We build driven joints for a large robot maker, which reopens our prices every year. We need a 200 W AC servo motor with a holding brake and an incremental optical encoder.

1. Rating: 0.637 N m at 3000 rpm, 1.91 N m peak, 4500 rpm top speed. Our 200 V three-phase drive gives 2.0 A continuous and 6.0 A peak.
2. Mounting: 60 mm square flange, pilot 50 h7 by 3 mm, four M5 screws on a 70 mm circle, driven from the motor's side. Shaft end 14 h6, reaching 30 mm from the mounting face, with a 5 x 5 x 20 mm key.
3. Space: at most 150 mm behind the mounting face, within the flange's square. Cable outlets may stand out 20 mm on one side. At most 1.8 kg with cables.
4. Shaft load: 245 N across at the tip, with 74 N along it either way. Bearing life 20,000 hours at 3000 rpm.
5. Brake: holds 1.3 N m without current, with at most 2 degrees of rock. Opens on 90 V DC, plus or minus 10%. It stops a turning shaft only in emergencies.
6. Feedback: 2048 lines a turn, an index, and rotor position at power-up; 5 V, three signal pairs.
7. Surroundings: 40 °C air, bolted to a 250 mm square, 6 mm aluminium plate. Keep dust and splashes out everywhere but at the shaft, which our joint covers.
8. Cables: at least 200 mm free, ending in our harness's plugs: four-way at 5.2 mm pitch with earth, two-way at 3.96 mm for the brake, ten-way at 2.5 mm for the encoder. A tug must not load the electrical joints.
9. Repair: the encoder can be changed without disturbing bearings or brake.
10. Supply: 20,000 a year, at a middle price that can fall each year. Little hand work, and bought parts with a second source where possible.

---

**What the shaft has to carry**

The rating is consistent: 0.637 N m x 314 rad/s = 200 W. The side load at the tip governs the shaft and the front bearing. The drive's current limits govern the winding. The 60 mm square governs everything else.

The bearing centres lie 5.5 and 100.5 mm behind the mounting face. With 245 N at the tip, the front bearing carries 245 x 130.5 / 95 = 337 N and the rear one 92 N.

**Five sections in a row**

From front to rear come the flange, the stator frame, a centre plate, the brake housing and the encoder cover. Their seams lie at 12, 59, 63 and 103 mm, and the body ends at 136 mm.

The brake could sit in front of the stator instead. That would put some 30 mm of brake between the winding and the flange, which is the main way out for heat. With the brake behind, the stack starts 20 mm from the mounting face.

One deep cast housing would save joints. But a 91 mm core with 1.5 degrees of draft changes by 4.8 mm in diameter, and a 54 mm stator leaves only 3 mm of wall at the flats. So the frame is an extrusion in 6063, with no draft and better conduction than a casting alloy. The other four parts are die-cast in A380.

Each corner is relieved to 19 mm from both centrelines with a 6 mm root. An 8.5 mm M5 head then has 1.4 mm of room, and its key runs straight along the body. The eight lobes that remain take four M3 x 65 tie screws and four cover screws.

**Torque from 2 amperes**

A distributed winding would span a pole pitch, 16 mm at 20 mm radius, and its end turns would cross. I choose 12 slots and 8 poles, with one coil round each tooth. The end turns stay within 2.6 mm of the slot liners' ends, and a needle can wind from pin to pin.

The stack is 54 laminations of 0.5 mm, with a 28 mm bore. Each tooth carries 68 turns, and four coils in series make a phase. With 0.93 T in the gap, hot, torque is 3/2 x 2 x 272 turns x 0.866 x 0.93 T x 0.027 m x 0.0137 m x 2.83 A = 0.69 N m. The 4 mm teeth then run at about 1.4 T. I estimate 1.93 N m at 6 A, because the iron begins to saturate. At 4500 rpm the motor generates about 94 V between lines, well under the drive's 200 V.

Eight crowned neodymium magnets sit on an octagonal sintered core. At 4500 rpm each pulls outward with about 10 N (3.8 g at 12 mm radius). Adhesive and glass tape hold it, and 0.4 mm of air remains outside the tape.

The frame is shrunk over the stack with 0.09 mm of interference. Warming by 80 K costs 0.05 mm of that, and the laminations' tolerance up to 0.04 mm, so potting bonds the stator as well and carries its heat to the frame.

**Bearings and shaft**

A 6202 in front is held both ways: outside by the flange's lip and a screwed keeper, inside by a collar and a circlip. A 6000 at the rear slides in its seat under a 40 N wave washer, so the housing can grow more than the shaft.

An outward pull puts 74 + 40 = 114 N along the front bearing. Its equivalent load is 0.56 x 337 + 1.95 x 114 = 411 N. With a 7.8 kN rating that gives about 38,000 hours at 3000 rpm.

The C45 shaft is most stressed at the 14.5 mm relief behind the front journal: 8,300 N mm / 299 mm³ = 28 MPa in bending. Tripled by the notch, it is still a third of what C45 endures, about 250 MPa.

**A brake that opens hot and on low voltage**

A permanent-magnet brake has no spline play, but its coil must cancel the magnet with neither too little nor too much current. Over a voltage band of plus or minus 10% and an 80 K rise, current varies 1.6 to 1. A spring brake only needs enough, so I take that.

Six springs, each squeezed by 4.8 mm at 4.75 N/mm, give 137 N. Two faces at 17.75 mm mean radius and a friction of 0.32 hold 2 x 137 x 0.32 x 0.01775 = 1.56 N m. Spacers, armature and disc together set a 0.1 mm gap, within 0.05 mm. At 81 V and hot, I estimate a pull of 290 N at the new gap and 160 N at twice that.

The disc floats on a splined hub with 0.1 mm a flank, which lets the shaft rock 1.05 degrees. The armature's play on its spacers can add 0.4 degrees.

**Reading the angle behind the brake**

A housed encoder with its own bearings would need a coupling and more length. I bond a glass disc to a hub on the shaft's ground stub, and read it with one optical chip. A picked shim sets the gap to 0.4 mm within 0.05 mm. Over 113 mm and a 70 K rise, aluminium outgrows steel by 0.09 mm and closes the gap by that much, which still leaves about 0.26 mm.

The disc's hub has two flats above the main board. The electrical zero is set with the encoder running, and then one screw clamps the hub.

**Cables that can be tugged**

Each jacket has a crimped ferrule with a 12 mm wide flange behind a 9 mm notch. A pull goes through the rubber outlet's collar into the wall. Power and brake cores end on a ring board in the potting. Earth has its own screw on bare metal in the frame. The brake coil plugs into the ring board as the centre plate goes on, so no brake wire has to be threaded.

**Processes at 20,000 a year**

- Castings need draft and 0.5 mm of stock on their turned faces. The housing's register and bearing seat are bored in one chucking.
- Laminations, over a million a year, come from a progressive die.
- Rotor core, brake hub and magnet body are pressed and sintered, since their shapes can be pressed along the axis.
- Insulators, bobbin and dust ring are injection moulded.
- Brake plates are stamped and ground flat.
- Soldering the cores, picking the shim and setting the encoder's zero would be 60,000 hand jobs a year, so three stations, not yet designed, are to do them. One solders the cores to the ring board. One measures the shaft's end over the sensor and hands out the shim. One turns the disc's hub by its flats and drives its screw. In 1,800 working hours a year, each has 5.4 minutes a motor.

**Building and repair**

The flange takes the front bearing, then the rotor. The wound frame goes over the rotor, followed by the centre plate with its brake magnet. Springs, armature, hub, disc and fixed plate are stacked from behind, with the coil holding the armature down. The rear bearing and the housing close the brake. The encoder is built last, under four cover screws, and can be changed there; its shim must then be picked and its zero set again.

**Check against the brief**

1. Rating: to be tested. The estimates are 0.69 and 1.93 N m; the peak has only 1% in hand. If drag uses that up, the stack must grow into the 14 mm left.
2. Mounting: met: pilot 49.975 to 50 mm, shaft end 13.991 to 13.999 mm, the rest as specified.
3. Space: met, 136 of 150 mm long, with outlets standing out 15 of 20 mm at most. Mass: met, under 1.6 of 1.8 kg with cables.
4. Bearing life: fatigue life met by calculation, 38,000 hours against 20,000; the life of the grease in a hot motor is to be tested.
5. Brake: 1.56 N m calculated, and rock of 1.4 degrees meets the limit of 2 if the spline's tolerances add under 0.1 mm. Holding torque and release are to be tested. The torque target needs a friction of at least 0.27.
6. Feedback: 2048 lines, index and pole tracks are provided; signals to be tested. Over three pairs the pole signals must go first; that circuit isn't in the model yet, and needs your drive's protocol.
7. Heat and sealing: to be tested. O-rings, a gasket and sealant close the joints.
8. Cables: plugs met, and length, about 250 and 300 mm against 200; the tug is to be tested.
9. Repair: met; bearings and brake stay closed.
10. Price: not costed; it needs quotes before release. Hand work: only partly met. Stations will solder the cores, pick the shim and set the encoder's zero, but the cores are still laid in the ring board, and the plugs fitted, by hand. Bearings and screws have second sources; the matched encoder disc, chip and LED do not, so that wish is missed there. Before release I need your choice: pay for another maker's set, with its own detector board and signal tests, or accept one maker for these three parts. The model doesn't have another set yet: it still has the one maker's disc, chip and LED.

Weak spots that stay open:

- The wire carries 2 A / 0.142 mm² = 14 A/mm², so the continuous rating depends on the potting and the mounting plate. If the winding passes class B's 130 °C in the heat test, a longer stack must cut its current.
- The brake opens only up to an estimated 0.22 mm gap and has no wear adjustment, so emergency stops use up its life. At worst 0.07 mm is left for wear; I need your load's inertia to work out the stops.
- An inward push of 74 N exceeds the 40 N preload, so the shaft can shift by the front bearing's end play. An 80 N washer must replace this one; that still leaves 25,000 hours.
- Only 1.1 mm of frame stands between the tie-screw holes and the stator bore. At the tightest fit the frame's mean stress is 0.13 / 54 x 69,000 = 166 MPa, and 6063-T6 can yield at 170, so the fit must be eased to 0.08 mm, within 0.02 mm, which still grips when hot.

design.py (build123d, millimetres) builds the pieces and their assembly, and ends with product, the parts list, where each made piece names the folder of its shop programs. Its other words: bodies: what moves as one, the first standing still; joins: how the copies of a body hold; joints: a tree, each at 0 in the pose drawn; after: joints that move first; loose: taken away before the rest moves; stops: copies that meet at the end of a range; springs: their two ends; cables: drawn only; order: each copy with the way it comes from, and how far; show: about six seconds of the product at work; stands: false if it is held, hung or bolted down; mounted: what a wall, door or bench holds; part_of: the larger machine; carries: the load of its use; yearly: how many are made in a year; spec: the ratings, loads, sizes and flows of such a product; drives: what moves each axis; tools: tool points with their payload; tolerances: datums, sizes and fits that matter, by piece. Part 1 of 3:

FILE: design.py
"""200 W AC servo motor with holding brake and optical encoder, 60 mm flange.

Pieces are built with z along the shaft, pointing to the rear, and x toward the cable outlets.
A name that ends in _AT is a distance behind the mounting face.
"""

import math
from functools import cache

from build123d import *


# ---- Body
SQUARE = 60
RELIEF_FLANK, RELIEF_R, EDGE_R = 19, 6, 1.5  # corner reliefs for the key of the mounting screws
FRAME_AT, PLATE_AT, HOUSING_AT, GASKET_AT, COVER_AT, BODY_LENGTH = 12, 59, 63, 102.5, 103, 136
LOBE_LONG, LOBE_SHORT = 26, 14.5  # centre of a screw in a lobe of the section
STOCK, CAST_R = 0.5, 0.8  # on the machined faces of a casting, and in its inside corners
NOSE, LEAD, BREAK = 0.4, -0.5, -0.3  # corners of turned sections: a radius, two chamfers
SLIP = 0.03  # play of a spigot, on its diameter
PITCH = {2: 0.4, 2.5: 0.45, 3: 0.5}
CLEAR, BOARD_HOLE = {3: 3.4}, {2: 2.2, 2.5: 2.7}
MOUTH, DRILL_POINT = 0.2, 140  # chamfer of tapped and reamed holes, and the drills' angle
DOWEL_D, DOWEL_DEPTH = 2, 4
CLOCKING_HOLE = (2.2, 5)  # diameter and depth for a dowel's free end: the spigot centres, and the dowel only clocks
CORD, GROOVE_W, GROOVE_DEPTH = 1, 1.3, 0.8  # O-rings

# ---- Flange: the 60 mm servo flange, pilot 50 h7, four holes for M5 on a 70 circle
FLANGE_T, FLANGE_R, FLANGE_DRAFT = 6, 3, 2
PILOT_D, PILOT_H = 49.99, 3
MOUNT_PCD, MOUNT_HOLE = 70, 5.5
FRONT_BORE, FRONT_SPIGOT_D, SPIGOT_H, FRONT_GROOVE, DISH_D = 28, 53, 3, 0.6, 49.6
POCKET_IN, POCKET_OUT, POCKET_FLOOR, CORE_DRAFT = 20.3, 24.2, 1, 3.5
TIE_HEAD_D, TIE_HEAD_DEPTH, TIE_LENGTH, TIE_THREAD = 5.8, 3.5, 65, 6.5
KEEPER_OD, KEEPER_ID, KEEPER_T, KEEPER_R, KEEPER_THREAD = 48.4, 30, 1.21, 20.8, 6
KEEPER_NIP = 0.2  # the outer ring stands proud of its seat, so that the keeper clamps the narrowest bearing too

# ---- Bearings: bore, outside, width
FRONT_BEARING, REAR_BEARING, REAR_BEARING_AT = (15, 35, 11), (10, 26, 8), 96.5  # 6202 and 6000
BALL_SHARE = 0.14  # a ball's radius, of outside less bore
WAVE_OD, WAVE_ID, WAVE_T, WAVE_H = 25.6, 21.4, 0.3, 1.4

# ---- Stator: 12 slots, 68 turns a tooth, four coils in series a phase, star; at 100 C, 0.69 N m at 2 A and 1.93 N m at 6 A.
# The needle lays the turns in 17 mm2 beside each tooth, which holds 74 of them; copper fills a third of the slot.
SLOTS, STATOR_OD, STATOR_ID, SHRINK_FIT = 12, 54, 28, 0.09
LAMINATION_T, LAMINATIONS, STACK_AT = 0.5, 54, 20
TOOTH_W, SHOE_BACK, SLOT_FLOOR, SLOT_MOUTH, SLOT_R = 4, 15.2, 24, 2, 0.3
RIM_NOTCHES, RIM_NOTCH_W, RIM_NOTCH_FROM, PEG_H = 3, 2, 25.7, 2  # they clock the laminations, the insulators and the stack in the frame
LINER_PLAY, LINER_T, LINER_R = 0.02, 0.2, 0.2  # one film lines each slot, and runs on through both end plates
END_PLATE_T, END_PLATE_OD, END_PLATE_ID, WINDOW_LEAD = 2, 52.8, 28.2, 0.2
CHEEK_FROM, CHEEK_TO, CHEEK_W, CHEEK_H = 23.7, 24.6, 6, 2.8  # holds the end turns outside, and carries the coil board
LIP_FROM, LIP_T, LIP_W, LIP_H = 14.1, 1.9, 5, 1.7  # holds them inside, and carries two pins
COIL_FROM, COIL_TO, COIL_BORE, END_TURNS, NEEDLE_LANE = 15.5, 23.7, 4.5, (1.7, 2.6), 1.8
COIL_PIN_D, COIL_PIN_LENGTH, COIL_PIN_SUNK, COIL_PIN_SIDE, COIL_PIN_HOLE = 0.7, 5.5, 2.4, 1.3, 1
PIN_FIT, WIRE_D = 0.04, 0.45  # of pins in plastic, and the winding's wire
COIL_BOARD_OD, COIL_BOARD_ID, COIL_BOARD_T = 48, 21, 1
PHASE_ANGLES, BRAKE_PAIR_ANGLE, PAIR_PITCH, CORE_HOLE = (60, 90, 120), 300, 3, 1.2  # U, V, W and the brake's cores, each over a slot
POTTING_H, POTTING_COVER, POTTING_BORE = 2.9, 1.5, 19  # over the front end plate, and over the coil board
EXTRUDED_BORE = 52.2
STACK = LAMINATIONS * LAMINATION_T
HALF_SLOT = 180 / SLOTS
END_PLATE_TOP = STACK_AT + STACK + END_PLATE_T
COIL_BOARD_AT = END_PLATE_TOP + CHEEK_H
COIL_BOARD_TOP = COIL_BOARD_AT + COIL_BOARD_T

# ---- Rotor: 8 poles, crowned so that cogging stays near 1% of the rated torque; shaft end 14 h6 x 30 with a DIN 6885 key
SHAFT_D, SHAFT_OUT = 14, 30
POLES, CORE_FLATS, CORE_BORE, CORE_FIT = 8, 21.2, 15, 0.025
MAGNET_W, CROWN_R, ROTOR_D, TAPE_T = 7.8, 7, 26.8, 0.2
COLLAR_D, HUB_BORE, STUB_D, SHAFT_END_AT, SHAFT_THREAD = 19, 12, 8, 119, 7
HUB_FIT, STUB_PLAY = 0.02, 0.008  # the brake's hub is pressed on, the disc's hub slides
BEARING_FIT, RELIEF_W, RELIEF_DEPTH, CENTRE_D = 0.005, 1.3, 0.25, 3
KEY, KEY_AT, KEY_DEPTH = (5, 20), -18, 3  # width and length
HUB_KEY, HUB_KEY_DEPTH, HUB_KEYWAY = (4, 8), 2.5, 7.8
KEY_FIT, KEY_END_PLAY = 0.03, 0.1  # keyways are P9
CLIP_T, CLIP_SLOT = 1, 1.1  # DIN 471
FRONT_CLIP = (14.3, 3.6, 2.2)  # groove, lug, back

# ---- Centre plate and brake housing
PLATE_DRAFT, HOUSING_DRAFT = 2.2, 0.8
ROOM_DRAFT = 1.8
PLATE_SPIGOT_H, REAR_SPIGOT_H, REAR_GROOVE, WEB_T, WEB_BORE = 2.5, 4, 0.9, 3, 18
SPIGOT_GAP, SPIGOT_GAP_ANGLES = 15, (0, 246)  # at the power outlet and the earth terminal
BOSS_D, BOSS_H, GUARD_D, GUARD_H = 6.6, 2.5, 22, 8.2  # the guard keeps the cores off the shaft
REGISTER_D, ENCODER_AT, REAR_WALL, SEAT_BOSS_D, LIP_BORE = 51.6, 108, 4, 32, 21
RIBS, RIB_T, RIB_DRAFT, BASE_THREAD = 6, 2, 4.5, 6.5

# ---- Brake: 6 springs of 23 N, two faces at 17.8 mean radius, friction 0.32, 1.5 N m.
# Hot and at 81 V the coil pulls 290 N over the new gap and 160 N over twice that; it opens the brake up to 0.22.
BRAKE_OD, BRAKE_SEAT, BRAKE_ID, BRAKE_H, BRAKE_CIRCLE = 50.8, 51, 16, 20, 22.3
WINDOW_ID, WINDOW_OD, WINDOW_DEPTH, POTTING_SUNK = 26, 38.5, 16.5, 0.2
BOBBIN_PLAY, BOBBIN_T, BOBBIN_H, BRAKE_COIL_OD = 0.15, 0.8, 15.9, 37.7
TERMINAL_R, TERMINAL_ANGLE, TERMINAL_POST, TERMINAL_HOLES = 21, 330, (6.1, 6.2), (6.35, 6.6)  # the bobbin's post, through magnet body and plate
BRAKE_PIN_W, BRAKE_PIN_PITCH, BRAKE_PIN_LENGTH, BRAKE_PIN_DEPTH, BRAKE_SOCKET_H = 0.64, 2.54, 18, 5, 8.5  # 2.54 mm header
SPRING_OD, SPRING_WIRE, SPRING_COILS, SPRING_FREE, SPRING_POCKET, SPRING_DEPTH = 4.2, 0.7, 12, 18.9, 4.5, 14
SPRING_ANGLES = (20, 40)  # behind each spacer
AIR_GAP, ARMATURE_T, ARMATURE_BORE, FIXED_T, FIXED_BORE = 0.1, 2.9, 17, 2.5, 26
DISC_OD, DISC_T, LINING_ID, DISC_RELIEF = 38, 3, 33, 0.3
SPACER_D, SPACER_BORE, SPACER_NOTCH, SCREW_NOTCH, SPACER_THREAD = 6, 3.2, 6.15, 6.2, 6.5
SPACER_PILOT, SPACER_SOCKET = (4.45, 1.5), (4.5, 2)  # diameter and length
TEETH, SPLINE_ROOT, SPLINE_TIP, SPLINE_TOOTH, SPLINE_PLAY = 16, 20, 23.6, 2.3, 0.1
HUB_H, HUB_CLEAR, HUB_KEY_PLAY = 6, 0.5, 0.05  # the hub stands clear behind the armature
BRAKE_AT = HOUSING_AT + WEB_T
ARMATURE_AT = BRAKE_AT + BRAKE_H + AIR_GAP
DISC_AT = ARMATURE_AT + ARMATURE_T
FIXED_AT = DISC_AT + DISC_T
HUB_AT = DISC_AT + HUB_CLEAR
SPACER_H = AIR_GAP + ARMATURE_T + DISC_T
BRAKE_BACK = BRAKE_H - WINDOW_DEPTH
BRAKE_PIN_AT = COIL_BOARD_TOP + BRAKE_SOCKET_H - BRAKE_PIN_DEPTH

# ---- Encoder: its pieces have the optical head on their x axis. Disc, sensor and LED are a matched set for the 14.5 optical radius.
HEAD_ANGLE, TRACK_R = 120, 14.5
BASE_D, BASE_T, BASE_SPIGOT_H, BASE_BORE, BASE_SCREW_R, BASE_SCREW_ANGLE = 50, 2.5, 1.8, 9, 21.7, 45
POST_D, POST_H, POST_R, POST_ANGLES, POST_THREAD, PAD_D, PAD_H = 6, 12.5, 21.5, (75, 180, 285), 5.5, 5, 1
CODE_OD, CODE_ID, CODE_T = 33.2, 13, 1
SENSOR_W, SENSOR_H, OPTICAL_GAP, SHIM = 5, 0.9, 0.4, (3.05, 6, 0.5)  # the shim is picked to give that gap within 0.05
DISC_HUB_D, DISC_HUB_FLANGE, DISC_HUB_H, DISC_HUB_DEPTH = 12.8, (17, 2), 18, 8
HUB_NECK_D, HUB_FLATS, HUB_FLATS_H = 11, 9, 3.5  # they stand above the main board, for the spanner that sets the zero
RING_ID, RING_T, RING_H, RING_WINDOW = 34.2, 1.3, 12, (21, 3.5)
RING_LUG_R, RING_LUG_T, RING_LUG_ANGLE = 21.5, 1.5, 135
SHELF_W, SHELF_FROM, LED_TUBE_D, LED_TUBE_H = 11, 9.3, 7.6, 3.5
LED_D, LED_FLANGE, LED_CAN, LED_LENS, LED_PITCH, LED_HOLE = 4.7, (5.4, 0.3), 4, 1.2, 2.54, 0.7  # TO-46
DETECTOR_FROM, DETECTOR_STEP, DETECTOR_W, DETECTOR_NECK, DETECTOR_T = 9.8, 17, 24, 19, 1
DETECTOR_SCREW, DETECTOR_DOWEL, DETECTOR_DOWEL_HOLE = (20, 9.5), (12.5, 7), 2.05
LINK_R, LINK_PINS, LINK_PITCH, LINK_HOLE = 21.5, 10, 1.27, 0.65
BOARD_D, BOARD_T, BOARD_BORE, BOARD_NOTCH_R, BOARD_NOTCH_W = 49.6, 1.6, 12.5, 19, 14
STRIP_W, STRIP_H, RECEPTACLE_H, PIN_W, PIN_TAIL, PIN_DEPTH = 2.1, 1.5, 4.4, 0.4, 0.4, 3
SOCKET_FROM, SOCKET, SOCKET_TABS, CORES, SOCKET_PITCH = 11.8, (4.2, 14.25, 3.4), 17.65, 10, 1.25  # Molex PicoBlade 53261-1071
BASE_TOP = ENCODER_AT + BASE_T
BOARD_AT = BASE_TOP + POST_H
DETECTOR_TOP = BASE_TOP + PAD_H + DETECTOR_T
CODE_AT = DETECTOR_TOP + SENSOR_H + OPTICAL_GAP
DISC_HUB_AT = SHAFT_END_AT + SHIM[2] - DISC_HUB_DEPTH

# ---- Cover and outlets
COVER_DRAFT, COVER_R, NOTCH_DEPTH, NOTCH_FROM, NOTCH_R = 0.85, 0.8, 6, (10, 22), 3.5
COVER_WALL, COVER_BOSS_D, COVER_THREAD = 2, 7.2, 9
GASKET_T, GASKET_BORE, GASKET_HOLE, GASKET_INSET = 0.6, 52, 3.1, 0.2
OUTLET_D, OUTLET_R, POWER_OUTLET_AT, POWER_OUTLET_H, POWER_CABLE_D = 13.5, 1, 55.5, 15, 6.5
SIGNAL_OUTLET_AT, SIGNAL_OUTLET_H = 112.5, 4.5
SIGNAL_CABLE_D, LEAD_D, CORE_D = 6, 1.7, 1
# Each jacket passes the wall in a ferrule that is crimped on it. The ferrule's flange is wider than the notch, and bears on the outlet's collar.
FERRULE_T, FERRULE_FLANGE, CRIMP_W, CRIMP_BITE = 0.4, (12, 8.5, 0.5), 1.5, 0.3
POWER_FERRULE, POWER_BACK, POWER_COLLAR = 11, 5, (14, 12)  # the barrel's length, the collar's back under the wall's outside, its size
SIGNAL_FERRULE, SIGNAL_BACK, SIGNAL_COLLAR, SIGNAL_LIP = 6, 4.1, (15, 16.5), 1.5
NECK_W, NECK_R, NECK_DRAFT = 9, 2, 3
EARTH_PLACE, EARTH_ANGLE, EARTH_POCKET, EARTH_THREAD = (-14.7, -25.6), 30, (6.6, 4.2), 5.5  # in a lobe of the frame, milled and left bare
TERMINAL_T, TERMINAL_REACH, TERMINAL_BARREL, LOCK_WASHER = 0.7, 11, 3.2, (3.1, 6.2, 0.8)
EARTH_AT = PLATE_AT - EARTH_POCKET[1]
POWER_JACKET, SIGNAL_JACKET = (SQUARE / 2 - back - FERRULE_FLANGE[2] for back in (POWER_BACK, SIGNAL_BACK))  # their ends, from the axis
SQUEEZE = 0.25  # of the outlets' rubber, a side, in the notches and on the jackets

# ---- Plugs, sleeves and the shaft's wrap
POWER_PITCH, POWER_BLOCK, POWER_LENGTH, POWER_SILO = 5.2, 11, 24, 4.7
BRAKE_PLUG, BRAKE_PITCH = (10.5, 8, 6.5), 3.96
SIGNAL_PLUG, SIGNAL_PITCH = (10, 27.5, 5.7), 2.5
SLEEVE_T, WRAP_T, WRAP_FROM, WRAP_TO, BAND_W, BAND_T, BANDS_AT = 0.4, 0.2, -32, -5, 2.5, 1, (-16, -12.5)

TIE_SCREWS = [Rot(0, 0, 90 * k) * Pos(LOBE_LONG, LOBE_SHORT) for k in range(4)]
COVER_SCREWS = [Rot(0, 0, 90 * k) * Pos(LOBE_SHORT, LOBE_LONG) for k in range(4)]
DOWEL = COVER_SCREWS[0]
KEEPER_SCREWS = PolarLocations(KEEPER_R, 3, 15).locations
SPACERS = PolarLocations(BRAKE_CIRCLE, 3).locations
BRAKE_SCREWS = PolarLocations(BRAKE_CIRCLE, 3, 60).locations
SPRING_SEATS = [place for angle in SPRING_ANGLES for place in PolarLocations(BRAKE_CIRCLE, 3, angle)]
EARTH = Pos(*EARTH_PLACE) * Rot(0, 0, EARTH_ANGLE)
TERMINAL = Rot(0, 0, TERMINAL_ANGLE)
BRAKE_PINS = [Pos(TERMINAL_R, side * BRAKE_PIN_PITCH / 2) for side in (-1, 1)]
HEAD = Rot(0, 0, HEAD_ANGLE)
BASE_SCREWS = PolarLocations(BASE_SCREW_R, 2, BASE_SCREW_ANGLE).locations
POSTS = [Rot(0, 0, angle) * Pos(POST_R, 0) for angle in POST_ANGLES]
RING_SCREWS = PolarLocations(RING_LUG_R, 2, RING_LUG_ANGLE).locations
DETECTOR_SCREWS, DETECTOR_DOWELS = ([Pos(x, side * y) for side in (1, -1)] for x, y in (DETECTOR_SCREW, DETECTOR_DOWEL))
LINK_HOLES = [Pos(LINK_R, (k - (LINK_PINS - 1) / 2) * LINK_PITCH) for k in range(LINK_PINS)]
LED_LEADS = [Pos(TRACK_R, side * LED_PITCH / 2) for side in (-1, 1)]
STATOR_TEETH = PolarLocations(0, SLOTS, HALF_SLOT).locations  # a slot faces the outlet
COIL_PINS = [Pos(LIP_FROM + LIP_T / 2, side * COIL_PIN_SIDE) for side in (-1, 1)]
PHASE_HOLES = [Rot(0, 0, angle) * Pos(TERMINAL_R, 0) for angle in PHASE_ANGLES]
PAIR_HOLES = [Rot(0, 0, BRAKE_PAIR_ANGLE) * Pos(TERMINAL_R, side * PAIR_PITCH / 2) for side in (-1, 1)]
FLIP = Rot(180, 0, 0)


def tan(degrees):
    return math.tan(math.radians(degrees))


# ---------------------------------------------------------------- shared sketches and features
def outline(z=0, inset=0):
    """The body's section: a square with a relief in each corner."""
    with BuildSketch() as section:
        Rectangle(SQUARE - 2 * inset, SQUARE - 2 * inset)
        with GridLocations(2 * SQUARE, 2 * SQUARE, 2, 2):
            side = 2 * (SQUARE - RELIEF_FLANK + inset)
            RectangleRounded(side, side, RELIEF_R + inset, mode=Mode.SUBTRACT)
        fillet([v for v in section.vertices() if max(abs(v.X), abs(v.Y)) > SQUARE / 2 - inset - 0.01], EDGE_R)
    return Pos(0, 0, z) * section.sketch


def half_section(corners):
    """Half of a turned section from (radius, z) corners. A third number rounds that corner, or chamfers it if negative."""
    with BuildSketch(Plane.XZ) as section:
        with BuildLine():
            Polyline(*[corner[:2] for corner in corners], close=True)
        make_face()
        for r, z, *edge in corners:
            if edge:
                vertex = section.vertices().sort_by_distance((r, z, 0))[0]
                fillet(vertex, edge[0]) if edge[0] > 0 else chamfer(vertex, -edge[0])
    return section.sketch


def ring_section(bore, outside, z0, z1):
    return half_section([(bore / 2, z0), (outside / 2, z0), (outside / 2, z1), (bore / 2, z1)])


def waste(contour, z):
    """What the lathe takes off between a contour and the plane z."""
    return half_section([*contour, (contour[-1][0], z), (contour[0][0], z)])


def bore_waste(contour):
    """What the lathe takes out between a contour and the axis."""
    return half_section([*contour, (0, contour[-1][1]), (0, contour[0][1])])


def cone(d, z0, z1, draft):
    """A boss or core of diameter d at z0 that narrows toward z1."""
    with BuildPart() as boss:
        revolve(half_section([(0, z0), (d / 2, z0), (d / 2 - abs(z1 - z0) * tan(draft), z1), (0, z1)]), Axis.Z)
    return boss.part


def level(part, z):
    return part.edges().filter_by(Plane.XY).filter_by_position(Axis.Z, z - 0.01, z + 0.01)


def blind_hole(d, depth, drill, deeper):
    """A chamfered hole down from z = 0, finished to d and depth, with its pilot drill's point below."""
    bottom = depth + deeper
    pilot = [(drill / 2, -depth), (drill / 2, -bottom)] if deeper else []
    with BuildPart() as hole:
        revolve(half_section([(0, 0), (d / 2 + MOUTH, 0), (d / 2, -MOUTH), (d / 2, -depth), *pilot,
                              (0, -bottom - drill / 2 / tan(DRILL_POINT / 2))]), Axis.Z)
    return hole.part


def tapped(size, depth):
    return blind_hole(size, depth, size - PITCH[size], 3 * PITCH[size])


def dowel_hole(depth):
    return blind_hole(DOWEL_D, depth, DOWEL_D - 0.1, 0.8)


def clocking_hole():
    return blind_hole(*CLOCKING_HOLE, CLOCKING_HOLE[0], 0)


def raised(places, z, flip=False):
    return [place * Pos(0, 0, z) * (FLIP if flip else Pos()) for place in places]


def neck_section(mouth, behind, grow=0):
    """An outlet's notch, seen along the cable: its root lies behind the cable, its mouth that far before it."""
    half, root = NECK_W / 2 + grow, behind + grow
    wide = half + (mouth + behind) * tan(NECK_DRAFT)
    with BuildSketch(Plane.YZ) as section:
        Polygon((-wide, -mouth), (wide, -mouth), (half, root), (-half, root), align=None)
        fillet(section.vertices().group_by(Axis.Y)[-1], NECK_R)
    return section.sketch


# ---------------------------------------------------------------- housing
FLANGE_END, KEEPER_FACE = FRAME_AT + SPIGOT_H, FRONT_BEARING[2] - KEEPER_NIP
FLANGE_FRONT = [(FRONT_BORE / 2 - 2, -PILOT_H), (PILOT_D / 2, -PILOT_H, BREAK), (PILOT_D / 2, 0, NOSE), (0.72 * SQUARE, 0)]
FLANGE_MOUTH = [(FRONT_BORE / 2 - LEAD, -PILOT_H), (FRONT_BORE / 2, -PILOT_H - LEAD), (FRONT_BORE / 2, 1)]
FLANGE_REAR = [(DISH_D / 2 - 2, FLANGE_END), ((FRONT_SPIGOT_D - SLIP) / 2, FLANGE_END, BREAK), ((FRONT_SPIGOT_D - SLIP) / 2, FRAME_AT, NOSE), (0.62 * SQUARE, FRAME_AT)]
FLANGE_SEAT = [(DISH_D / 2, FLANGE_END), (DISH_D / 2, KEEPER_FACE, NOSE), (FRONT_BEARING[1] / 2, KEEPER_FACE, LEAD),
               (FRONT_BEARING[1] / 2, 0, NOSE), (FRONT_BORE / 2 - 0.5, 0)]
FLANGE_GROOVE = (FRONT_SPIGOT_D - 2 * GROOVE_DEPTH, FRAME_AT + FRONT_GROOVE)


@cache
def flange_casting():
    seat_top = KEEPER_FACE + STOCK
    with BuildPart() as casting:
        with BuildSketch(Plane.XY.offset(FLANGE_T)):
            RectangleRounded(SQUARE, SQUARE, FLANGE_R)
        extrude(amount=-FLANGE_T - STOCK, taper=FLANGE_DRAFT)
        extrude(outline(FLANGE_T), amount=FRAME_AT - FLANGE_T + STOCK, taper=FLANGE_DRAFT)
        add(cone(PILOT_D + 3 * STOCK, -STOCK, -PILOT_H - STOCK, CORE_DRAFT))
        add(cone(FRONT_SPIGOT_D + 3 * STOCK, FRAME_AT + STOCK, FLANGE_END + STOCK, CORE_DRAFT))
        add(cone(DISH_D - STOCK, FLANGE_END + STOCK, seat_top, CORE_DRAFT), mode=Mode.SUBTRACT)
        add(cone(FRONT_BEARING[1] - STOCK, seat_top, STOCK, 3), mode=Mode.SUBTRACT)
        add(cone(FRONT_BORE - STOCK, STOCK, -PILOT_H - STOCK, 5), mode=Mode.SUBTRACT)
        with BuildSketch(Plane.XY.offset(seat_top)) as pockets:  # cored between the keeper's bosses
            Circle(POCKET_OUT)
            Circle(POCKET_IN, mode=Mode.SUBTRACT)
            with Locations(*KEEPER_SCREWS):
                Rectangle(2 * BOSS_D, BOSS_D, mode=Mode.SUBTRACT)
            fillet(pockets.vertices(), 1.5)
        extrude(amount=POCKET_FLOOR - seat_top, taper=3.1, mode=Mode.SUBTRACT)
        fillet(level(casting, POCKET_FLOOR), CAST_R)
        with Locations(*TIE_SCREWS):  # cored from both sides
            add(cone(TIE_HEAD_D - STOCK, -STOCK, TIE_HEAD_DEPTH - STOCK, 5), mode=Mode.SUBTRACT)
            add(cone(CLEAR[3] - 0.3, TIE_HEAD_DEPTH - STOCK, FLANGE_T, 4), mode=Mode.SUBTRACT)
            add(cone(CLEAR[3] - 0.2, FRAME_AT + STOCK, FLANGE_T, 2.5), mode=Mode.SUBTRACT)
    return casting.part


def make_flange():
    with BuildPart() as flange:
        add(flange_casting())
        revolve(waste(FLANGE_FRONT, -2 * PILOT_H), Axis.Z, mode=Mode.SUBTRACT)
        revolve(bore_waste(FLANGE_MOUTH), Axis.Z, mode=Mode.SUBTRACT)
        revolve(waste(FLANGE_REAR, FLANGE_END + 1), Axis.Z, mode=Mode.SUBTRACT)
        revolve(bore_waste(FLANGE_SEAT), Axis.Z, mode=Mode.SUBTRACT)
        revolve(ring_section(FLANGE_GROOVE[0], STATOR_OD, FLANGE_GROOVE[1], FLANGE_GROOVE[1] + GROOVE_W), Axis.Z, mode=Mode.SUBTRACT)
        with PolarLocations(MOUNT_PCD / 2, 4, 45):
            Hole(MOUNT_HOLE / 2, FLANGE_T)
        with Locations(*raised(TIE_SCREWS, 0, flip=True)):
            CounterBoreHole(CLEAR[3] / 2, TIE_HEAD_D / 2, TIE_HEAD_DEPTH, FRAME_AT)
        with Locations(*raised(KEEPER_SCREWS, KEEPER_FACE)):
            add(tapped(3, KEEPER_THREAD), mode=Mode.SUBTRACT)
        with Locations(*raised([DOWEL], FRAME_AT)):
            add(dowel_hole(DOWEL_DEPTH), mode=Mode.SUBTRACT)
    return flange.part


FRAME_LENGTH = PLATE_AT - FRAME_AT
FRAME_BORE = [(STATOR_OD / 2 - LEAD, FRAME_LENGTH), (STATOR_OD / 2, FRAME_LENGTH + LEAD), (STATOR_OD / 2, STACK_AT - FRAME_AT),
              (FRONT_SPIGOT_D / 2, STACK_AT - FRAME_AT), (FRONT_SPIGOT_D / 2, -LEAD), (FRONT_SPIGOT_D / 2 - LEAD, 0)]


def make_frame():
    with BuildPart() as frame:
        extrude(outline(), amount=FRAME_LENGTH)
        revolve(bore_waste(FRAME_BORE), Axis.Z, mode=Mode.SUBTRACT)
        with Locations(*TIE_SCREWS):
            Hole(CLEAR[3] / 2, FRAME_LENGTH)
        with Locations(*raised([DOWEL], 0, flip=True), *raised([DOWEL], FRAME_LENGTH)):
            add(clocking_hole(), mode=Mode.SUBTRACT)
        notch = Pos(SQUARE / 2, 0, POWER_OUTLET_AT - FRAME_AT) * FLIP * neck_section(PLATE_AT - POWER_OUTLET_AT, NECK_W / 2)
        extrude(notch, amount=SQUARE / 4, dir=(-1, 0, 0), mode=Mode.SUBTRACT)
        with BuildSketch(Plane.XY.offset(FRAME_LENGTH)):  # the earth terminal's pocket opens into the bore
            with Locations(EARTH * Pos(TERMINAL_REACH / 2, 0)):
                SlotCenterToCenter(TERMINAL_REACH, EARTH_POCKET[0])
        extrude(amount=-EARTH_POCKET[1], mode=Mode.SUBTRACT)
        with Locations(*raised([EARTH], EARTH_AT - FRAME_AT)):
            add(tapped(3, EARTH_THREAD), mode=Mode.SUBTRACT)
    return frame.part


PLATE_T = HOUSING_AT - PLATE_AT
PLATE_END = PLATE_T + REAR_SPIGOT_H
SPIGOT_R = (STATOR_OD - SLIP) / 2
PLATE_FRONT = [(DISH_D / 2 - 2, -PLATE_SPIGOT_H), (SPIGOT_R, -PLATE_SPIGOT_H, LEAD), (SPIGOT_R, 0, NOSE), (0.62 * SQUARE, 0)]
PLATE_REAR = [(BRAKE_SEAT / 2 - 2, PLATE_END), (SPIGOT_R, PLATE_END, BREAK), (SPIGOT_R, PLATE_T, NOSE), (0.62 * SQUARE, PLATE_T)]
PLATE_SEAT = [(BRAKE_SEAT / 2 - BREAK, PLATE_END), (BRAKE_SEAT / 2, PLATE_END + BREAK), (BRAKE_SEAT / 2, PLATE_T + WEB_T, NOSE), (WEB_BORE / 2 - 1, PLATE_T + WEB_T)]
PLATE_GROOVE = (STATOR_OD - 2 * GROOVE_DEPTH, PLATE_T + REAR_GROOVE)


@cache
def centre_plate_casting():
    web_top = PLATE_T + WEB_T + STOCK
    with BuildPart() as casting:
        extrude(outline(PLATE_T + STOCK), amount=-PLATE_T - 2 * STOCK, taper=PLATE_DRAFT)
        add(cone(STATOR_OD + 3 * STOCK, -STOCK, -PLATE_SPIGOT_H - STOCK, CORE_DRAFT))
        add(cone(STATOR_OD + 3 * STOCK, PLATE_T + STOCK, PLATE_END + STOCK, CORE_DRAFT))
        add(cone(BRAKE_SEAT - 2 * STOCK, PLATE_END + STOCK, web_top, 10), mode=Mode.SUBTRACT)
        add(cone(DISH_D, -PLATE_SPIGOT_H - STOCK, PLATE_T, 4), mode=Mode.SUBTRACT)  # room for the leads
        with Locations(*BRAKE_SCREWS):
            add(cone(BOSS_D, PLATE_T, PLATE_T - BOSS_H, 6))
        add(cone(GUARD_D, PLATE_T, PLATE_T - GUARD_H, 2))
        fillet(level(casting, PLATE_T), CAST_R)
        with BuildSketch():  # the spigot is open at the power outlet and the earth terminal
            with Locations(*[Rot(0, 0, angle) * Pos(DISH_D / 2, 0) for angle in SPIGOT_GAP_ANGLES]):
                Rectangle(BOSS_D, SPIGOT_GAP)
        extrude(amount=-PLATE_SPIGOT_H - STOCK, taper=-6, mode=Mode.SUBTRACT)
        with BuildSketch(Plane.XY.offset(POWER_OUTLET_AT + POWER_COLLAR[1] / 2 - PLATE_AT)):  # room for the outlet's collar
            with Locations((DISH_D / 2, 0)):
                Rectangle(BOSS_D, POWER_COLLAR[0] + 0.4)
            Circle(STATOR_OD / 2, mode=Mode.INTERSECT)
        extrude(amount=-PLATE_T, taper=-5, mode=Mode.SUBTRACT)
        with BuildSketch(Plane.XY.offset(POWER_OUTLET_AT + NECK_W / 2 - PLATE_AT)):  # and for its neck
            with Locations((SQUARE / 2, 0)):
                Rectangle(2 * BOSS_D, NECK_W + 0.8)
        extrude(amount=-PLATE_T, taper=-8, mode=Mode.SUBTRACT)
        add(cone(WEB_BORE, web_top, PLATE_T - GUARD_H, 3), mode=Mode.SUBTRACT)
    return casting.part


def make_centre_plate():
    with BuildPart() as plate:
        add(centre_plate_casting())
        revolve(waste(PLATE_FRONT, -2 * PLATE_SPIGOT_H), Axis.Z, mode=Mode.SUBTRACT)
        revolve(waste(PLATE_REAR, PLATE_END + 1), Axis.Z, mode=Mode.SUBTRACT)
        revolve(bore_waste(PLATE_SEAT), Axis.Z, mode=Mode.SUBTRACT)
        revolve(ring_section(PLATE_GROOVE[0], STATOR_OD, PLATE_GROOVE[1], PLATE_GROOVE[1] + GROOVE_W), Axis.Z, mode=Mode.SUBTRACT)
        with Locations(*TIE_SCREWS):
            Hole(CLEAR[3] / 2, PLATE_T)
        with Locations(DOWEL):
            Hole(DOWEL_D / 2, PLATE_T)
        with Locations(*BRAKE_SCREWS):
            Hole(3 / 2, PLATE_T + WEB_T)
        with Locations(TERMINAL * Pos(TERMINAL_R, 0, PLATE_T + WEB_T)):
            Hole(TERMINAL_HOLES[1] / 2, WEB_T + 1)
    return plate.part


HOUSING_LENGTH = GASKET_AT - HOUSING_AT
HOUSING_END = ENCODER_AT - HOUSING_AT
SEAT_MOUTH = REAR_BEARING_AT - HOUSING_AT - 0.5
SEAT_FLOOR = REAR_BEARING_AT - HOUSING_AT + REAR_BEARING[2] + WAVE_H
HOUSING_FRONT = [(STATOR_OD / 2 - 2, 0), (0.62 * SQUARE, 0)]
HOUSING_MOUTH = [(STATOR_OD / 2 - LEAD, 0), (STATOR_OD / 2, -LEAD), (STATOR_OD / 2, REAR_SPIGOT_H + 0.5, NOSE), (STATOR_OD / 2 - 1.5, REAR_SPIGOT_H + 0.5)]
HOUSING_SEAT = [(SEAT_BOSS_D / 2 + 1, SEAT_MOUTH), (REAR_BEARING[1] / 2, SEAT_MOUTH, LEAD), (REAR_BEARING[1] / 2, SEAT_FLOOR),
                (LIP_BORE / 2, SEAT_FLOOR), (LIP_BORE / 2, HOUSING_END + 1)]
HOUSING_REAR = [(LIP_BORE / 2 - 1, HOUSING_END), (REGISTER_D / 2, HOUSING_END, BREAK), (REGISTER_D / 2, HOUSING_LENGTH), (0.62 * SQUARE, HOUSING_LENGTH)]


@cache
def brake_housing_casting():
    step, roof = HOUSING_LENGTH - REAR_WALL, HOUSING_END - REAR_WALL
    with BuildPart() as casting:
        extrude(outline(-STOCK), amount=HOUSING_LENGTH + 2 * STOCK, taper=HOUSING_DRAFT)
        add(cone(REGISTER_D + 2.5 * STOCK, HOUSING_LENGTH + STOCK, HOUSING_END + STOCK, 2.2))
        add(cone(STATOR_OD - STOCK, -STOCK, step, ROOM_DRAFT), mode=Mode.SUBTRACT)
        fillet(level(casting, step), CAST_R)
        add(cone(SEAT_BOSS_D - 0.2, step, SEAT_MOUTH - STOCK, CORE_DRAFT))
        with BuildSketch(Plane.XY.offset(step)) as pockets:  # cored between ribs from the bearing's boss to the wall
            Circle(REGISTER_D / 2 - 0.7 * REAR_WALL)
            Circle(SEAT_BOSS_D / 2, mode=Mode.SUBTRACT)
            with PolarLocations(0, RIBS // 2, HEAD_ANGLE + BASE_SCREW_ANGLE + 180 / RIBS, 180):
                Rectangle(SQUARE, RIB_T, mode=Mode.SUBTRACT)
            with Locations(*[HEAD * place for place in BASE_SCREWS]):
                Circle(BOSS_D / 2, mode=Mode.SUBTRACT)
            fillet(pockets.vertices(), 1.5)
        extrude(amount=roof - step, taper=RIB_DRAFT, mode=Mode.SUBTRACT)
        fillet(level(casting, roof), CAST_R)
        add(cone(REAR_BEARING[1] - STOCK, SEAT_MOUTH - STOCK, SEAT_FLOOR - STOCK, 3.1), mode=Mode.SUBTRACT)
        add(cone(LIP_BORE - STOCK, SEAT_FLOOR - STOCK, HOUSING_END + STOCK, 6), mode=Mode.SUBTRACT)
    return casting.part


def make_brake_housing():
    with BuildPart() as housing:
        add(brake_housing_casting())
        revolve(waste(HOUSING_FRONT, -1), Axis.Z, mode=Mode.SUBTRACT)
        revolve(bore_waste(HOUSING_MOUTH), Axis.Z, mode=Mode.SUBTRACT)
        revolve(bore_waste([(HOUSING_SEAT[0][0], SEAT_MOUTH - 1), *HOUSING_SEAT]), Axis.Z, mode=Mode.SUBTRACT)
        revolve(waste(HOUSING_REAR, HOUSING_END + 1), Axis.Z, mode=Mode.SUBTRACT)
        with Locations(*raised(TIE_SCREWS, 0, flip=True)):
            add(tapped(3, TIE_THREAD), mode=Mode.SUBTRACT)
        with Locations(*raised([DOWEL], 0, flip=True)):
            add(clocking_hole(), mode=Mode.SUBTRACT)
        with Locations(*raised(COVER_SCREWS, HOUSING_LENGTH)):
            add(tapped(3, COVER_THREAD), mode=Mode.SUBTRACT)
        with Locations(*raised([HEAD * place for place in BASE_SCREWS], HOUSING_END)):
            add(tapped(3, BASE_THREAD), mode=Mode.SUBTRACT)
    return housing.part


COVER_LENGTH = BODY_LENGTH - COVER_AT
COVER_SEAT = COVER_LENGTH - NOTCH_DEPTH


def screw_notches(z, grow=0):
    """The four notches for the cover's screw heads, like the arms of a pinwheel."""
    with BuildSketch(Plane.XY.offset(z)) as notches:
        with Locations(*[Rot(0, 0, 90 * k) * Pos(NOTCH_FROM[0] - grow, NOTCH_FROM[1] - grow) for k in range(4)]):
            RectangleRounded(SQUARE / 3, SQUARE / 3, NOTCH_R + grow, align=(Align.MIN, Align.MIN))
    return notches.sketch


@cache
def cover_room():
    with BuildPart() as room:
        with BuildSketch() as section:
            add(outline(0, COVER_WALL))
            with Locations(*COVER_SCREWS):
                Circle(COVER_BOSS_D / 2, mode=Mode.SUBTRACT)
            fillet([v for v in section.vertices() if any(abs(v.distance_to(place.position) - COVER_BOSS_D / 2) < 0.01 for place in COVER_SCREWS)], EDGE_R + 0.2)
        extrude(amount=COVER_LENGTH - COVER_WALL, taper=ROOM_DRAFT)
        extrude(screw_notches(COVER_LENGTH, COVER_WALL), amount=-NOTCH_DEPTH - COVER_WALL, taper=4, mode=Mode.SUBTRACT)
        fillet(level(room, COVER_LENGTH - COVER_WALL), 0.5)
    return room.part


@cache
def cover_notch():
    # For the encoder's outlet
    mouth = SIGNAL_OUTLET_AT - COVER_AT
    with BuildPart() as notch:
        extrude(Pos(SQUARE / 2, 0, mouth) * neck_section(mouth, NECK_W / 2), amount=2 * COVER_WALL, dir=(-1, 0, 0))
    return notch.part


@cache
def encoder_cover_casting():
    with BuildPart() as casting:
        extrude(outline(), amount=COVER_LENGTH, taper=COVER_DRAFT)
        fillet(casting.faces().sort_by(Axis.Z)[-1].edges(), COVER_R)
        extrude(screw_notches(COVER_LENGTH), amount=-NOTCH_DEPTH, taper=2.5, mode=Mode.SUBTRACT)
        add(cover_room(), mode=Mode.SUBTRACT)
        add(cover_notch(), mode=Mode.SUBTRACT)
    return casting.part


def make_encoder_cover():
    with BuildPart() as cover:
        add(encoder_cover_casting())
        with Locations(*COVER_SCREWS):
            Hole(CLEAR[3] / 2, COVER_SEAT)
    return cover.part


def make_cover_gasket():
    with BuildPart() as gasket:
        with BuildSketch():
            add(outline(0, GASKET_INSET))
            Circle(GASKET_BORE / 2, mode=Mode.SUBTRACT)
            with Locations(*COVER_SCREWS):
                Circle(GASKET_HOLE / 2, mode=Mode.SUBTRACT)
        extrude(amount=GASKET_T)
    return gasket.part


def outlet_bore(cable, back, ferrule, height):
    """An outlet's bore: it grips the ferrule, and beyond that seals on the jacket."""
    wide, tight = (cable + FERRULE_T) / 2, cable / 2 - SQUEEZE
    with BuildPart() as bore:
        revolve(Rot(0, 90, 0) * half_section([(0, -SQUARE), (wide, -SQUARE), (wide, ferrule - back), (tight, ferrule - back + 0.5), (tight, height), (0, height)]), Axis.X)
    return bore.part


def outlet_boss(height, back, mouth):
    """A round boss on a neck that fills the wall's notch. x = 0 is the wall's outside."""
    with BuildPart() as rubber:
        with BuildSketch(Plane.YZ):
            Circle(OUTLET_D / 2)
        extrude(amount=height)
        fillet(rubber.faces().sort_by(Axis.X)[-1].edges(), OUTLET_R)
        extrude(neck_section(mouth + SQUEEZE, NECK_W / 2, SQUEEZE), amount=back, dir=(-1, 0, 0))
    return rubber.part


POWER_BORE = (POWER_CABLE_D, POWER_BACK, POWER_FERRULE, POWER_OUTLET_H)
SIGNAL_BORE = (SIGNAL_CABLE_D, SIGNAL_BACK, SIGNAL_FERRULE, SIGNAL_OUTLET_H)


def make_power_outlet():
    with BuildPart() as rubber:
        add(outlet_boss(POWER_OUTLET_H, POWER_BACK, NECK_W / 2))
        with BuildSketch(Plane.XY.offset(-POWER_COLLAR[1] / 2)):  # the collar lies in the bore, all round the notch
            Rectangle(2 * POWER_BACK, POWER_COLLAR[0])
            with Locations((-SQUARE / 2, 0)):
                Circle(STATOR_OD / 2, mode=Mode.INTERSECT)
        extrude(amount=POWER_COLLAR[1])
        add(outlet_bore(*POWER_BORE), mode=Mode.SUBTRACT)
    return rubber.part


def make_signal_outlet():
    mouth = SIGNAL_OUTLET_AT - COVER_AT
    with BuildPart() as rubber:
        add(outlet_boss(SIGNAL_OUTLET_H, SIGNAL_BACK, mouth))
        for start, end in ((-SIGNAL_BACK, -COVER_WALL - SQUEEZE), (0, SIGNAL_LIP)):  # collar and lip take the cover's wall between them
            with BuildSketch(Plane.YZ.offset(start)):
                with Locations((0, SQUEEZE - mouth)):
                    RectangleRounded(*SIGNAL_COLLAR, OUTLET_R, align=(Align.CENTER, Align.MIN))
            extrude(amount=end - start)
        add(outlet_bore(*SIGNAL_BORE), mode=Mode.SUBTRACT)
    return rubber.part


def ferrule(cable, length):
    """As crimped: two beads bite into the jacket. x = 0 is the flange's bearing face."""
    width, height, thick = FERRULE_FLANGE
    beads = [(depth, share * length + side * (CRIMP_W / 2 - depth)) for share in (0.3, 0.7) for side, depth in ((-1, 0), (-1, CRIMP_BITE), (1, CRIMP_BITE), (1, 0))]
    bore = [(cable / 2 - depth, z) for depth, z in ((0, 0), *beads, (0, length))]
    with BuildPart() as part:
        revolve(Rot(0, 90, 0) * half_section([*bore, *[(r + FERRULE_T, z) for r, z in bore[::-1]]]), Axis.X)
        with BuildSketch(Plane.YZ):
            RectangleRounded(width, height, OUTLET_R)
            Circle(cable / 2, mode=Mode.SUBTRACT)
        extrude(amount=-thick)
    return part.part


def make_bearing_keeper():
    with BuildPart() as keeper:
        with BuildSketch():
            Circle(KEEPER_OD / 2)
            Circle(KEEPER_ID / 2, mode=Mode.SUBTRACT)
            with Locations(*KEEPER_SCREWS):
                Circle(CLEAR[3] / 2, mode=Mode.SUBTRACT)
        extrude(amount=KEEPER_T)
    return keeper.part


# ---------------------------------------------------------------- stator
def slot_corners(inset=0, mouth=SLOT_MOUTH):
    """A slot about the x axis, with its mouth: flanks, floor and shoes moved in by inset."""
    cos, sin = math.cos(math.radians(HALF_SLOT)), math.sin(math.radians(HALF_SLOT))
    floor, shoe, flank = SLOT_FLOOR - inset, SHOE_BACK + inset, TOOTH_W / 2 + inset
    side = [(STATOR_ID / 2 - 1, mouth / 2), ((shoe - mouth / 2 * sin) / cos, mouth / 2),
            *[(along * cos + flank * sin, along * sin - flank * cos) for along in (shoe, floor)]]
    return [*[(x, -y) for x, y in side], (floor / cos, 0), *side[::-1]]


def slot_section(z, inset, mouth):
    with BuildSketch(Plane.XY.offset(z)) as section:
        Polygon(*slot_corners(inset, mouth), align=None)
    return section.sketch


def lamination_rim():
    with BuildSketch() as section:
        Circle((STATOR_OD + SHRINK_FIT) / 2)
        with PolarLocations(RIM_NOTCH_FROM, RIM_NOTCHES):
            RectangleRounded(2 * RIM_NOTCH_W, RIM_NOTCH_W, SLOT_R, align=(Align.MIN, Align.CENTER), mode=Mode.SUBTRACT)
    return section.sketch


def make_lamination():
    with BuildSketch() as slot:
        Polygon(*slot_corners(), align=None)
        fillet(slot.vertices().filter_by(lambda v: v.X > STATOR_ID / 2), SLOT_R)
    with BuildPart() as lamination:
        with BuildSketch():
            add(lamination_rim())
            Circle(STATOR_ID / 2, mode=Mode.SUBTRACT)
            with PolarLocations(0, SLOTS, HALF_SLOT):
                add(slot.sketch, mode=Mode.SUBTRACT)
        extrude(amount=LAMINATION_T)
    return lamination.part


LINER_LENGTH = STACK + 2 * END_PLATE_T


def make_slot_liner():
    """It lies about the x axis, open at the slot's mouth."""
    with BuildPart() as liner:
        for corners, radius, mode in ((slot_corners(LINER_PLAY)[1:-1], LINER_R + LINER_T, Mode.ADD), (slot_corners(LINER_PLAY + LINER_T), LINER_R, Mode.SUBTRACT)):
            with BuildSketch() as section:
                Polygon(*corners, align=None)
                fillet(section.vertices().filter_by(lambda v: v.X > SLOT_FLOOR or abs(v.Y) > SLOT_MOUTH / 2 + 0.01), radius)
            extrude(amount=LINER_LENGTH, mode=mode)
    return liner.part


@cache
def slot_window():
    """A slot's window in the end plate. It widens toward the stack, to catch the liner."""
    with BuildPart() as window:
        loft([slot_section(0, -WINDOW_LEAD, SLOT_MOUTH + 2 * WINDOW_LEAD), slot_section(END_PLATE_T, 0, SLOT_MOUTH)], ruled=True)
    return window.part


@cache
def coil_guides():
    """The cheek and the lip of one tooth."""
    with BuildPart() as guides:
        with BuildSketch(Plane.XY.offset(END_PLATE_T)):
            Circle(CHEEK_TO)
            with Locations((CHEEK_FROM, 0)):
                Rectangle(CHEEK_W, CHEEK_W, align=(Align.MIN, Align.CENTER), mode=Mode.INTERSECT)
        extrude(amount=CHEEK_H)
        with BuildSketch(Plane.XY.offset(END_PLATE_T)):
            with Locations((LIP_FROM + LIP_T / 2, 0)):
                RectangleRounded(LIP_T, LIP_W, SLOT_R)
        extrude(amount=LIP_H)
    return guides.part


def make_insulator():
    """z = 0 lies on the stack's end. Only the rear one takes pins."""
    with BuildPart() as insulator:
        revolve(ring_section(END_PLATE_ID, END_PLATE_OD, 0, END_PLATE_T), Axis.Z)
        with PolarLocations(0, SLOTS, HALF_SLOT):
            add(slot_window(), mode=Mode.SUBTRACT)
        with PolarLocations(0, SLOTS):
            add(coil_guides())
        with BuildSketch():  # pegs for the stack's notches
            with PolarLocations(RIM_NOTCH_FROM + 0.05, RIM_NOTCHES):
                RectangleRounded(RIM_NOTCH_W, RIM_NOTCH_W - 0.1, SLOT_R, align=(Align.MIN, Align.CENTER))
            Circle(END_PLATE_OD / 2, mode=Mode.INTERSECT)
        extrude(amount=-PEG_H)
        with Locations(*raised([tooth * pin for tooth in PolarLocations(0, SLOTS) for pin in COIL_PINS], END_PLATE_T + LIP_H)):
            Hole((COIL_PIN_D - PIN_FIT) / 2, COIL_PIN_SUNK)
    return insulator.part


COIL_PIN_AT = END_PLATE_TOP + LIP_H - COIL_PIN_SUNK


def make_coil_pin():
    with BuildPart() as pin:
        revolve(half_section([(0, 0), (COIL_PIN_D / 2, 0, -MOUTH), (COIL_PIN_D / 2, COIL_PIN_LENGTH, -MOUTH), (0, COIL_PIN_LENGTH)]), Axis.Z)
    return pin.part


def coil_outline(along, end_turns):
    """The outside of a coil at that distance along its tooth."""
    half = along * tan(HALF_SLOT) - NEEDLE_LANE / 2 / math.cos(math.radians(HALF_SLOT))
    with BuildSketch(Plane.YZ.offset(along)) as section:
        RectangleRounded(2 * half, LINER_LENGTH + 2 * end_turns, end_turns)
    return section.sketch


@cache
def coil_envelope():
    with BuildPart() as envelope:
        loft([coil_outline(along, high) for along, high in zip((COIL_FROM, COIL_TO), END_TURNS)], ruled=True)
        with Locations(*[side * Pos(0, 0, LINER_LENGTH / 2) for side in (Pos(), FLIP)]):  # the end turns draw in between lip and cheek
            for along, side in ((LIP_FROM + LIP_T, Align.MAX), (CHEEK_FROM, Align.MIN)):
                with Locations((along, 0)):
                    Box(SQUARE, SQUARE, CHEEK_H, align=(side, Align.CENTER, Align.MIN), mode=Mode.SUBTRACT)
        with BuildSketch(Plane.XY.offset(LINER_LENGTH / 2 + LIP_H)):  # each end is wrapped twice round its pin
            with Locations(*COIL_PINS):
                Circle(COIL_PIN_D / 2 + WIRE_D)
                Rectangle(2 * LIP_T, WIRE_D, align=(Align.MIN, Align.CENTER))
        extrude(amount=2 * WIRE_D)
    return envelope.part


def make_stator_coil():
    # The origin lies on the axis, in the middle of the stack. The turns are one solid
    with BuildPart() as coil:
        add(coil_envelope())
        Box(STATOR_OD, COIL_BORE, LINER_LENGTH, mode=Mode.SUBTRACT)
        with Locations(*COIL_PINS):
            Hole(COIL_PIN_D / 2, STACK)
    return coil.part


def make_stator_potting():
    # z = 0 is the mounting face. A cap over the front end turns, one over the rear ones with the coil board and the cores' joints,
    # and a bar in each slot's mouth; the resin fills the lanes between the coils too
    front, middle, top = STACK_AT - END_PLATE_T, STACK_AT + STACK / 2, COIL_BOARD_TOP + POTTING_COVER
    with BuildPart() as potting:
        revolve(ring_section(STATOR_ID, FRONT_SPIGOT_D, front - POTTING_H, front), Axis.Z)
        revolve(ring_section(POTTING_BORE, STATOR_OD, END_PLATE_TOP, top), Axis.Z)
        with Locations((0, 0, middle)), PolarLocations((STATOR_ID / 2 + SHOE_BACK) / 2 + 0.2, SLOTS):
            Box(SHOE_BACK - STATOR_ID / 2, SLOT_MOUTH - 0.1, LINER_LENGTH)
        with Locations(*raised(STATOR_TEETH, middle)):
            add(coil_envelope(), mode=Mode.SUBTRACT)
        with Locations(*raised(STATOR_TEETH, STACK_AT, flip=True), *raised(STATOR_TEETH, STACK_AT + STACK)):
            add(coil_guides(), mode=Mode.SUBTRACT)
        revolve(ring_section(COIL_BOARD_ID, COIL_BOARD_OD, COIL_BOARD_AT, COIL_BOARD_TOP), Axis.Z, mode=Mode.SUBTRACT)
        with Locations(*raised([tooth * pin for tooth in STATOR_TEETH for pin in COIL_PINS], COIL_PIN_AT + COIL_PIN_LENGTH)):
            Cylinder(COIL_PIN_D / 2, COIL_PIN_LENGTH - COIL_PIN_SUNK, align=(Align.CENTER, Align.CENTER, Align.MAX), mode=Mode.SUBTRACT)
        with Locations(TERMINAL * Pos(0, 0, COIL_BOARD_TOP)):
            add(brake_socket_body(), mode=Mode.SUBTRACT)
        with Locations((POWER_JACKET, 0, POWER_OUTLET_AT)):
            Box(POWER_BACK, *POWER_COLLAR, align=(Align.MIN, Align.CENTER, Align.CENTER), mode=Mode.SUBTRACT)
        for corners in power_cores():
            add(core_room(corners), mode=Mode.SUBTRACT)
    return potting.part

def make_coil_board():
    """Its x axis points to the outlet, like the housing's."""
    with BuildPart() as board:
        with BuildSketch():
            Circle(COIL_BOARD_OD / 2)
            Circle(COIL_BOARD_ID / 2, mode=Mode.SUBTRACT)
            with Locations(*[tooth * pin for tooth in STATOR_TEETH for pin in COIL_PINS], *[TERMINAL * pin for pin in BRAKE_PINS]):
                Circle(COIL_PIN_HOLE / 2, mode=Mode.SUBTRACT)
            with Locations(*PHASE_HOLES, *PAIR_HOLES):
                Circle(CORE_HOLE / 2, mode=Mode.SUBTRACT)
        extrude(amount=COIL_BOARD_T)
    return board.part


# ---------------------------------------------------------------- rotor
END_R, FRONT_R, CORE_R = (SHAFT_D - 0.005) / 2, (FRONT_BEARING[0] + BEARING_FIT) / 2, (CORE_BORE + CORE_FIT) / 2
HUB_R, REAR_R, STUB_R = (HUB_BORE + HUB_FIT) / 2, (REAR_BEARING[0] + BEARING_FIT) / 2, (STUB_D - STUB_PLAY) / 2
STUB_AT = REAR_BEARING_AT + REAR_BEARING[2] + 0.5
SHAFT_FRONT = [(END_R + LEAD, -SHAFT_OUT), (END_R, -SHAFT_OUT - LEAD), (END_R, -PILOT_H), (FRONT_R, -PILOT_H + 0.5), (FRONT_R, FRONT_BEARING[2]),
               (COLLAR_D / 2, FRONT_BEARING[2], BREAK), (COLLAR_D / 2, FRONT_BEARING[2] + 2)]
SHAFT_REAR = [(STUB_R + LEAD, SHAFT_END_AT), (STUB_R, SHAFT_END_AT + LEAD), (STUB_R, STUB_AT),
              (REAR_R, STUB_AT, LEAD), (REAR_R, REAR_BEARING_AT), (HUB_R, REAR_BEARING_AT, BREAK), (HUB_R, HUB_AT),
              (SHAFT_D / 2, HUB_AT), (SHAFT_D / 2, STACK_AT + STACK + 1.5), (CORE_R, STACK_AT + STACK), (CORE_R, STACK_AT),
              (COLLAR_D / 2, STACK_AT, BREAK), (COLLAR_D / 2, FRONT_BEARING[2] + 1)]
# diameter, front flank and width: the circlip's groove, and a relief at each ground shoulder
FRONT_GROOVES = [(FRONT_CLIP[0], -CLIP_SLOT, CLIP_SLOT), (FRONT_BEARING[0] - 2 * RELIEF_DEPTH, FRONT_BEARING[2] - RELIEF_W, RELIEF_W)]
REAR_GROOVES = [(d - 2 * RELIEF_DEPTH, z, RELIEF_W) for d, z in ((STUB_D, STUB_AT), (REAR_BEARING[0], REAR_BEARING_AT), (HUB_BORE, HUB_AT), (CORE_BORE, STACK_AT))]
KEYWAYS = [(KEY, KEY_AT, SHAFT_D / 2 - KEY_DEPTH), (HUB_KEY, HUB_AT + HUB_H - HUB_CLEAR - HUB_KEY[1] / 2, HUB_BORE / 2 - HUB_KEY_DEPTH)]
KEY_SEATS = [Plane((0, floor, z), x_dir=(0, 0, 1), z_dir=(0, 1, 0)) for _, z, floor in KEYWAYS]


def make_shaft():
    """z = 0 is the motor's mounting face."""
    centre = [(0, -SHAFT_OUT + CENTRE_D / 2 / tan(30)), (CENTRE_D / 2, -SHAFT_OUT)]
    with BuildPart() as shaft:
        revolve(half_section([*centre, *SHAFT_FRONT[:-1], *SHAFT_REAR[-2::-1], (0, SHAFT_END_AT)]), Axis.Z)
        for d, z, width in FRONT_GROOVES + REAR_GROOVES:
            revolve(ring_section(d, COLLAR_D + 1, z, z + width), Axis.Z, mode=Mode.SUBTRACT)
        for ((width, length), _, _), seat in zip(KEYWAYS, KEY_SEATS):
            with BuildSketch(seat):
                SlotOverall(length + KEY_END_PLAY, width - KEY_FIT)
            extrude(amount=width, mode=Mode.SUBTRACT)
        with Locations((0, 0, SHAFT_END_AT)):
            add(tapped(3, SHAFT_THREAD), mode=Mode.SUBTRACT)
    return shaft.part


def core_section():
    with BuildSketch() as section:
        RegularPolygon(CORE_FLATS / 2, POLES, major_radius=False, rotation=180 / POLES)
        fillet(section.vertices(), 0.8)
    return section.sketch


def make_rotor_core():
    with BuildPart() as core:
        extrude(core_section(), amount=STACK)
        with Locations(FLIP):
            CounterSinkHole(CORE_BORE / 2, CORE_BORE / 2 - LEAD, STACK, 90)
    return core.part


def make_magnet():
    with BuildPart() as magnet:
        with BuildSketch():
            with Locations((ROTOR_D / 2 - CROWN_R, 0)):
                Circle(CROWN_R)
            with Locations((CORE_FLATS / 2, 0)):
                Rectangle(ROTOR_D, MAGNET_W, align=(Align.MIN, Align.CENTER), mode=Mode.INTERSECT)
        extrude(amount=STACK)
    return magnet.part


def ring(bore, outside, height):
    with BuildPart() as part:
        revolve(ring_section(bore, outside, 0, height), Axis.Z)
    return part.part


def make_magnet_binding():
    """The tape lies on each crown, and runs straight to the next."""
    centres = (ROTOR_D / 2 - CROWN_R) * math.cos(math.pi / POLES)
    with BuildPart() as tape:
        for radius, mode in ((CROWN_R + TAPE_T, Mode.ADD), (CROWN_R, Mode.SUBTRACT)):
            with BuildSketch() as section:
                RegularPolygon(centres + radius, POLES, major_radius=False)
                fillet(section.vertices(), radius)
            extrude(amount=STACK, mode=mode)
    return tape.part


# ---------------------------------------------------------------- brake
BRAKE_EDGE = [(BRAKE_OD / 2 - 0.8, 0), (BRAKE_OD / 2 - 0.2, 0.4), (BRAKE_OD / 2, 0.4)]  # a chamfer with a land for the punch


def make_magnet_body():
    with BuildPart() as body:
        revolve(half_section([(BRAKE_ID / 2, 0), *BRAKE_EDGE, (BRAKE_OD / 2, BRAKE_H), (BRAKE_ID / 2, BRAKE_H)]), Axis.Z)
        revolve(ring_section(WINDOW_ID, WINDOW_OD, BRAKE_BACK, BRAKE_H), Axis.Z, mode=Mode.SUBTRACT)
        with Locations(*raised(SPRING_SEATS, BRAKE_H)):
            Hole(SPRING_POCKET / 2, SPRING_DEPTH)
        with Locations(*BRAKE_SCREWS):
            Hole(CLEAR[3] / 2, BRAKE_H)
        with Locations(*raised(SPACERS, BRAKE_H)):
            CounterSinkHole(SPACER_SOCKET[0] / 2, SPACER_SOCKET[0] / 2 - BREAK, SPACER_SOCKET[1], 90)
        with Locations(*raised(SPACERS, BRAKE_H - SPACER_SOCKET[1])):
            add(tapped(3, SPACER_THREAD), mode=Mode.SUBTRACT)
        with Locations(TERMINAL * Pos(TERMINAL_R, 0)):
            Hole(TERMINAL_HOLES[0] / 2, BRAKE_H)
    return body.part


BOBBIN_BORE, BOBBIN_RIM = WINDOW_ID / 2 + BOBBIN_PLAY, WINDOW_OD / 2 - BOBBIN_PLAY
BOBBIN_CORE, BOBBIN_ROOT = BOBBIN_BORE + BOBBIN_T + 0.15, BOBBIN_T + 0.1
BOBBIN_AT = BRAKE_AT + BRAKE_BACK


def brake_pins(z, size):
    with BuildSketch(Plane.XY.offset(z)) as pins:
        with Locations(*BRAKE_PINS):
            Rectangle(size, size)
    return pins.sketch
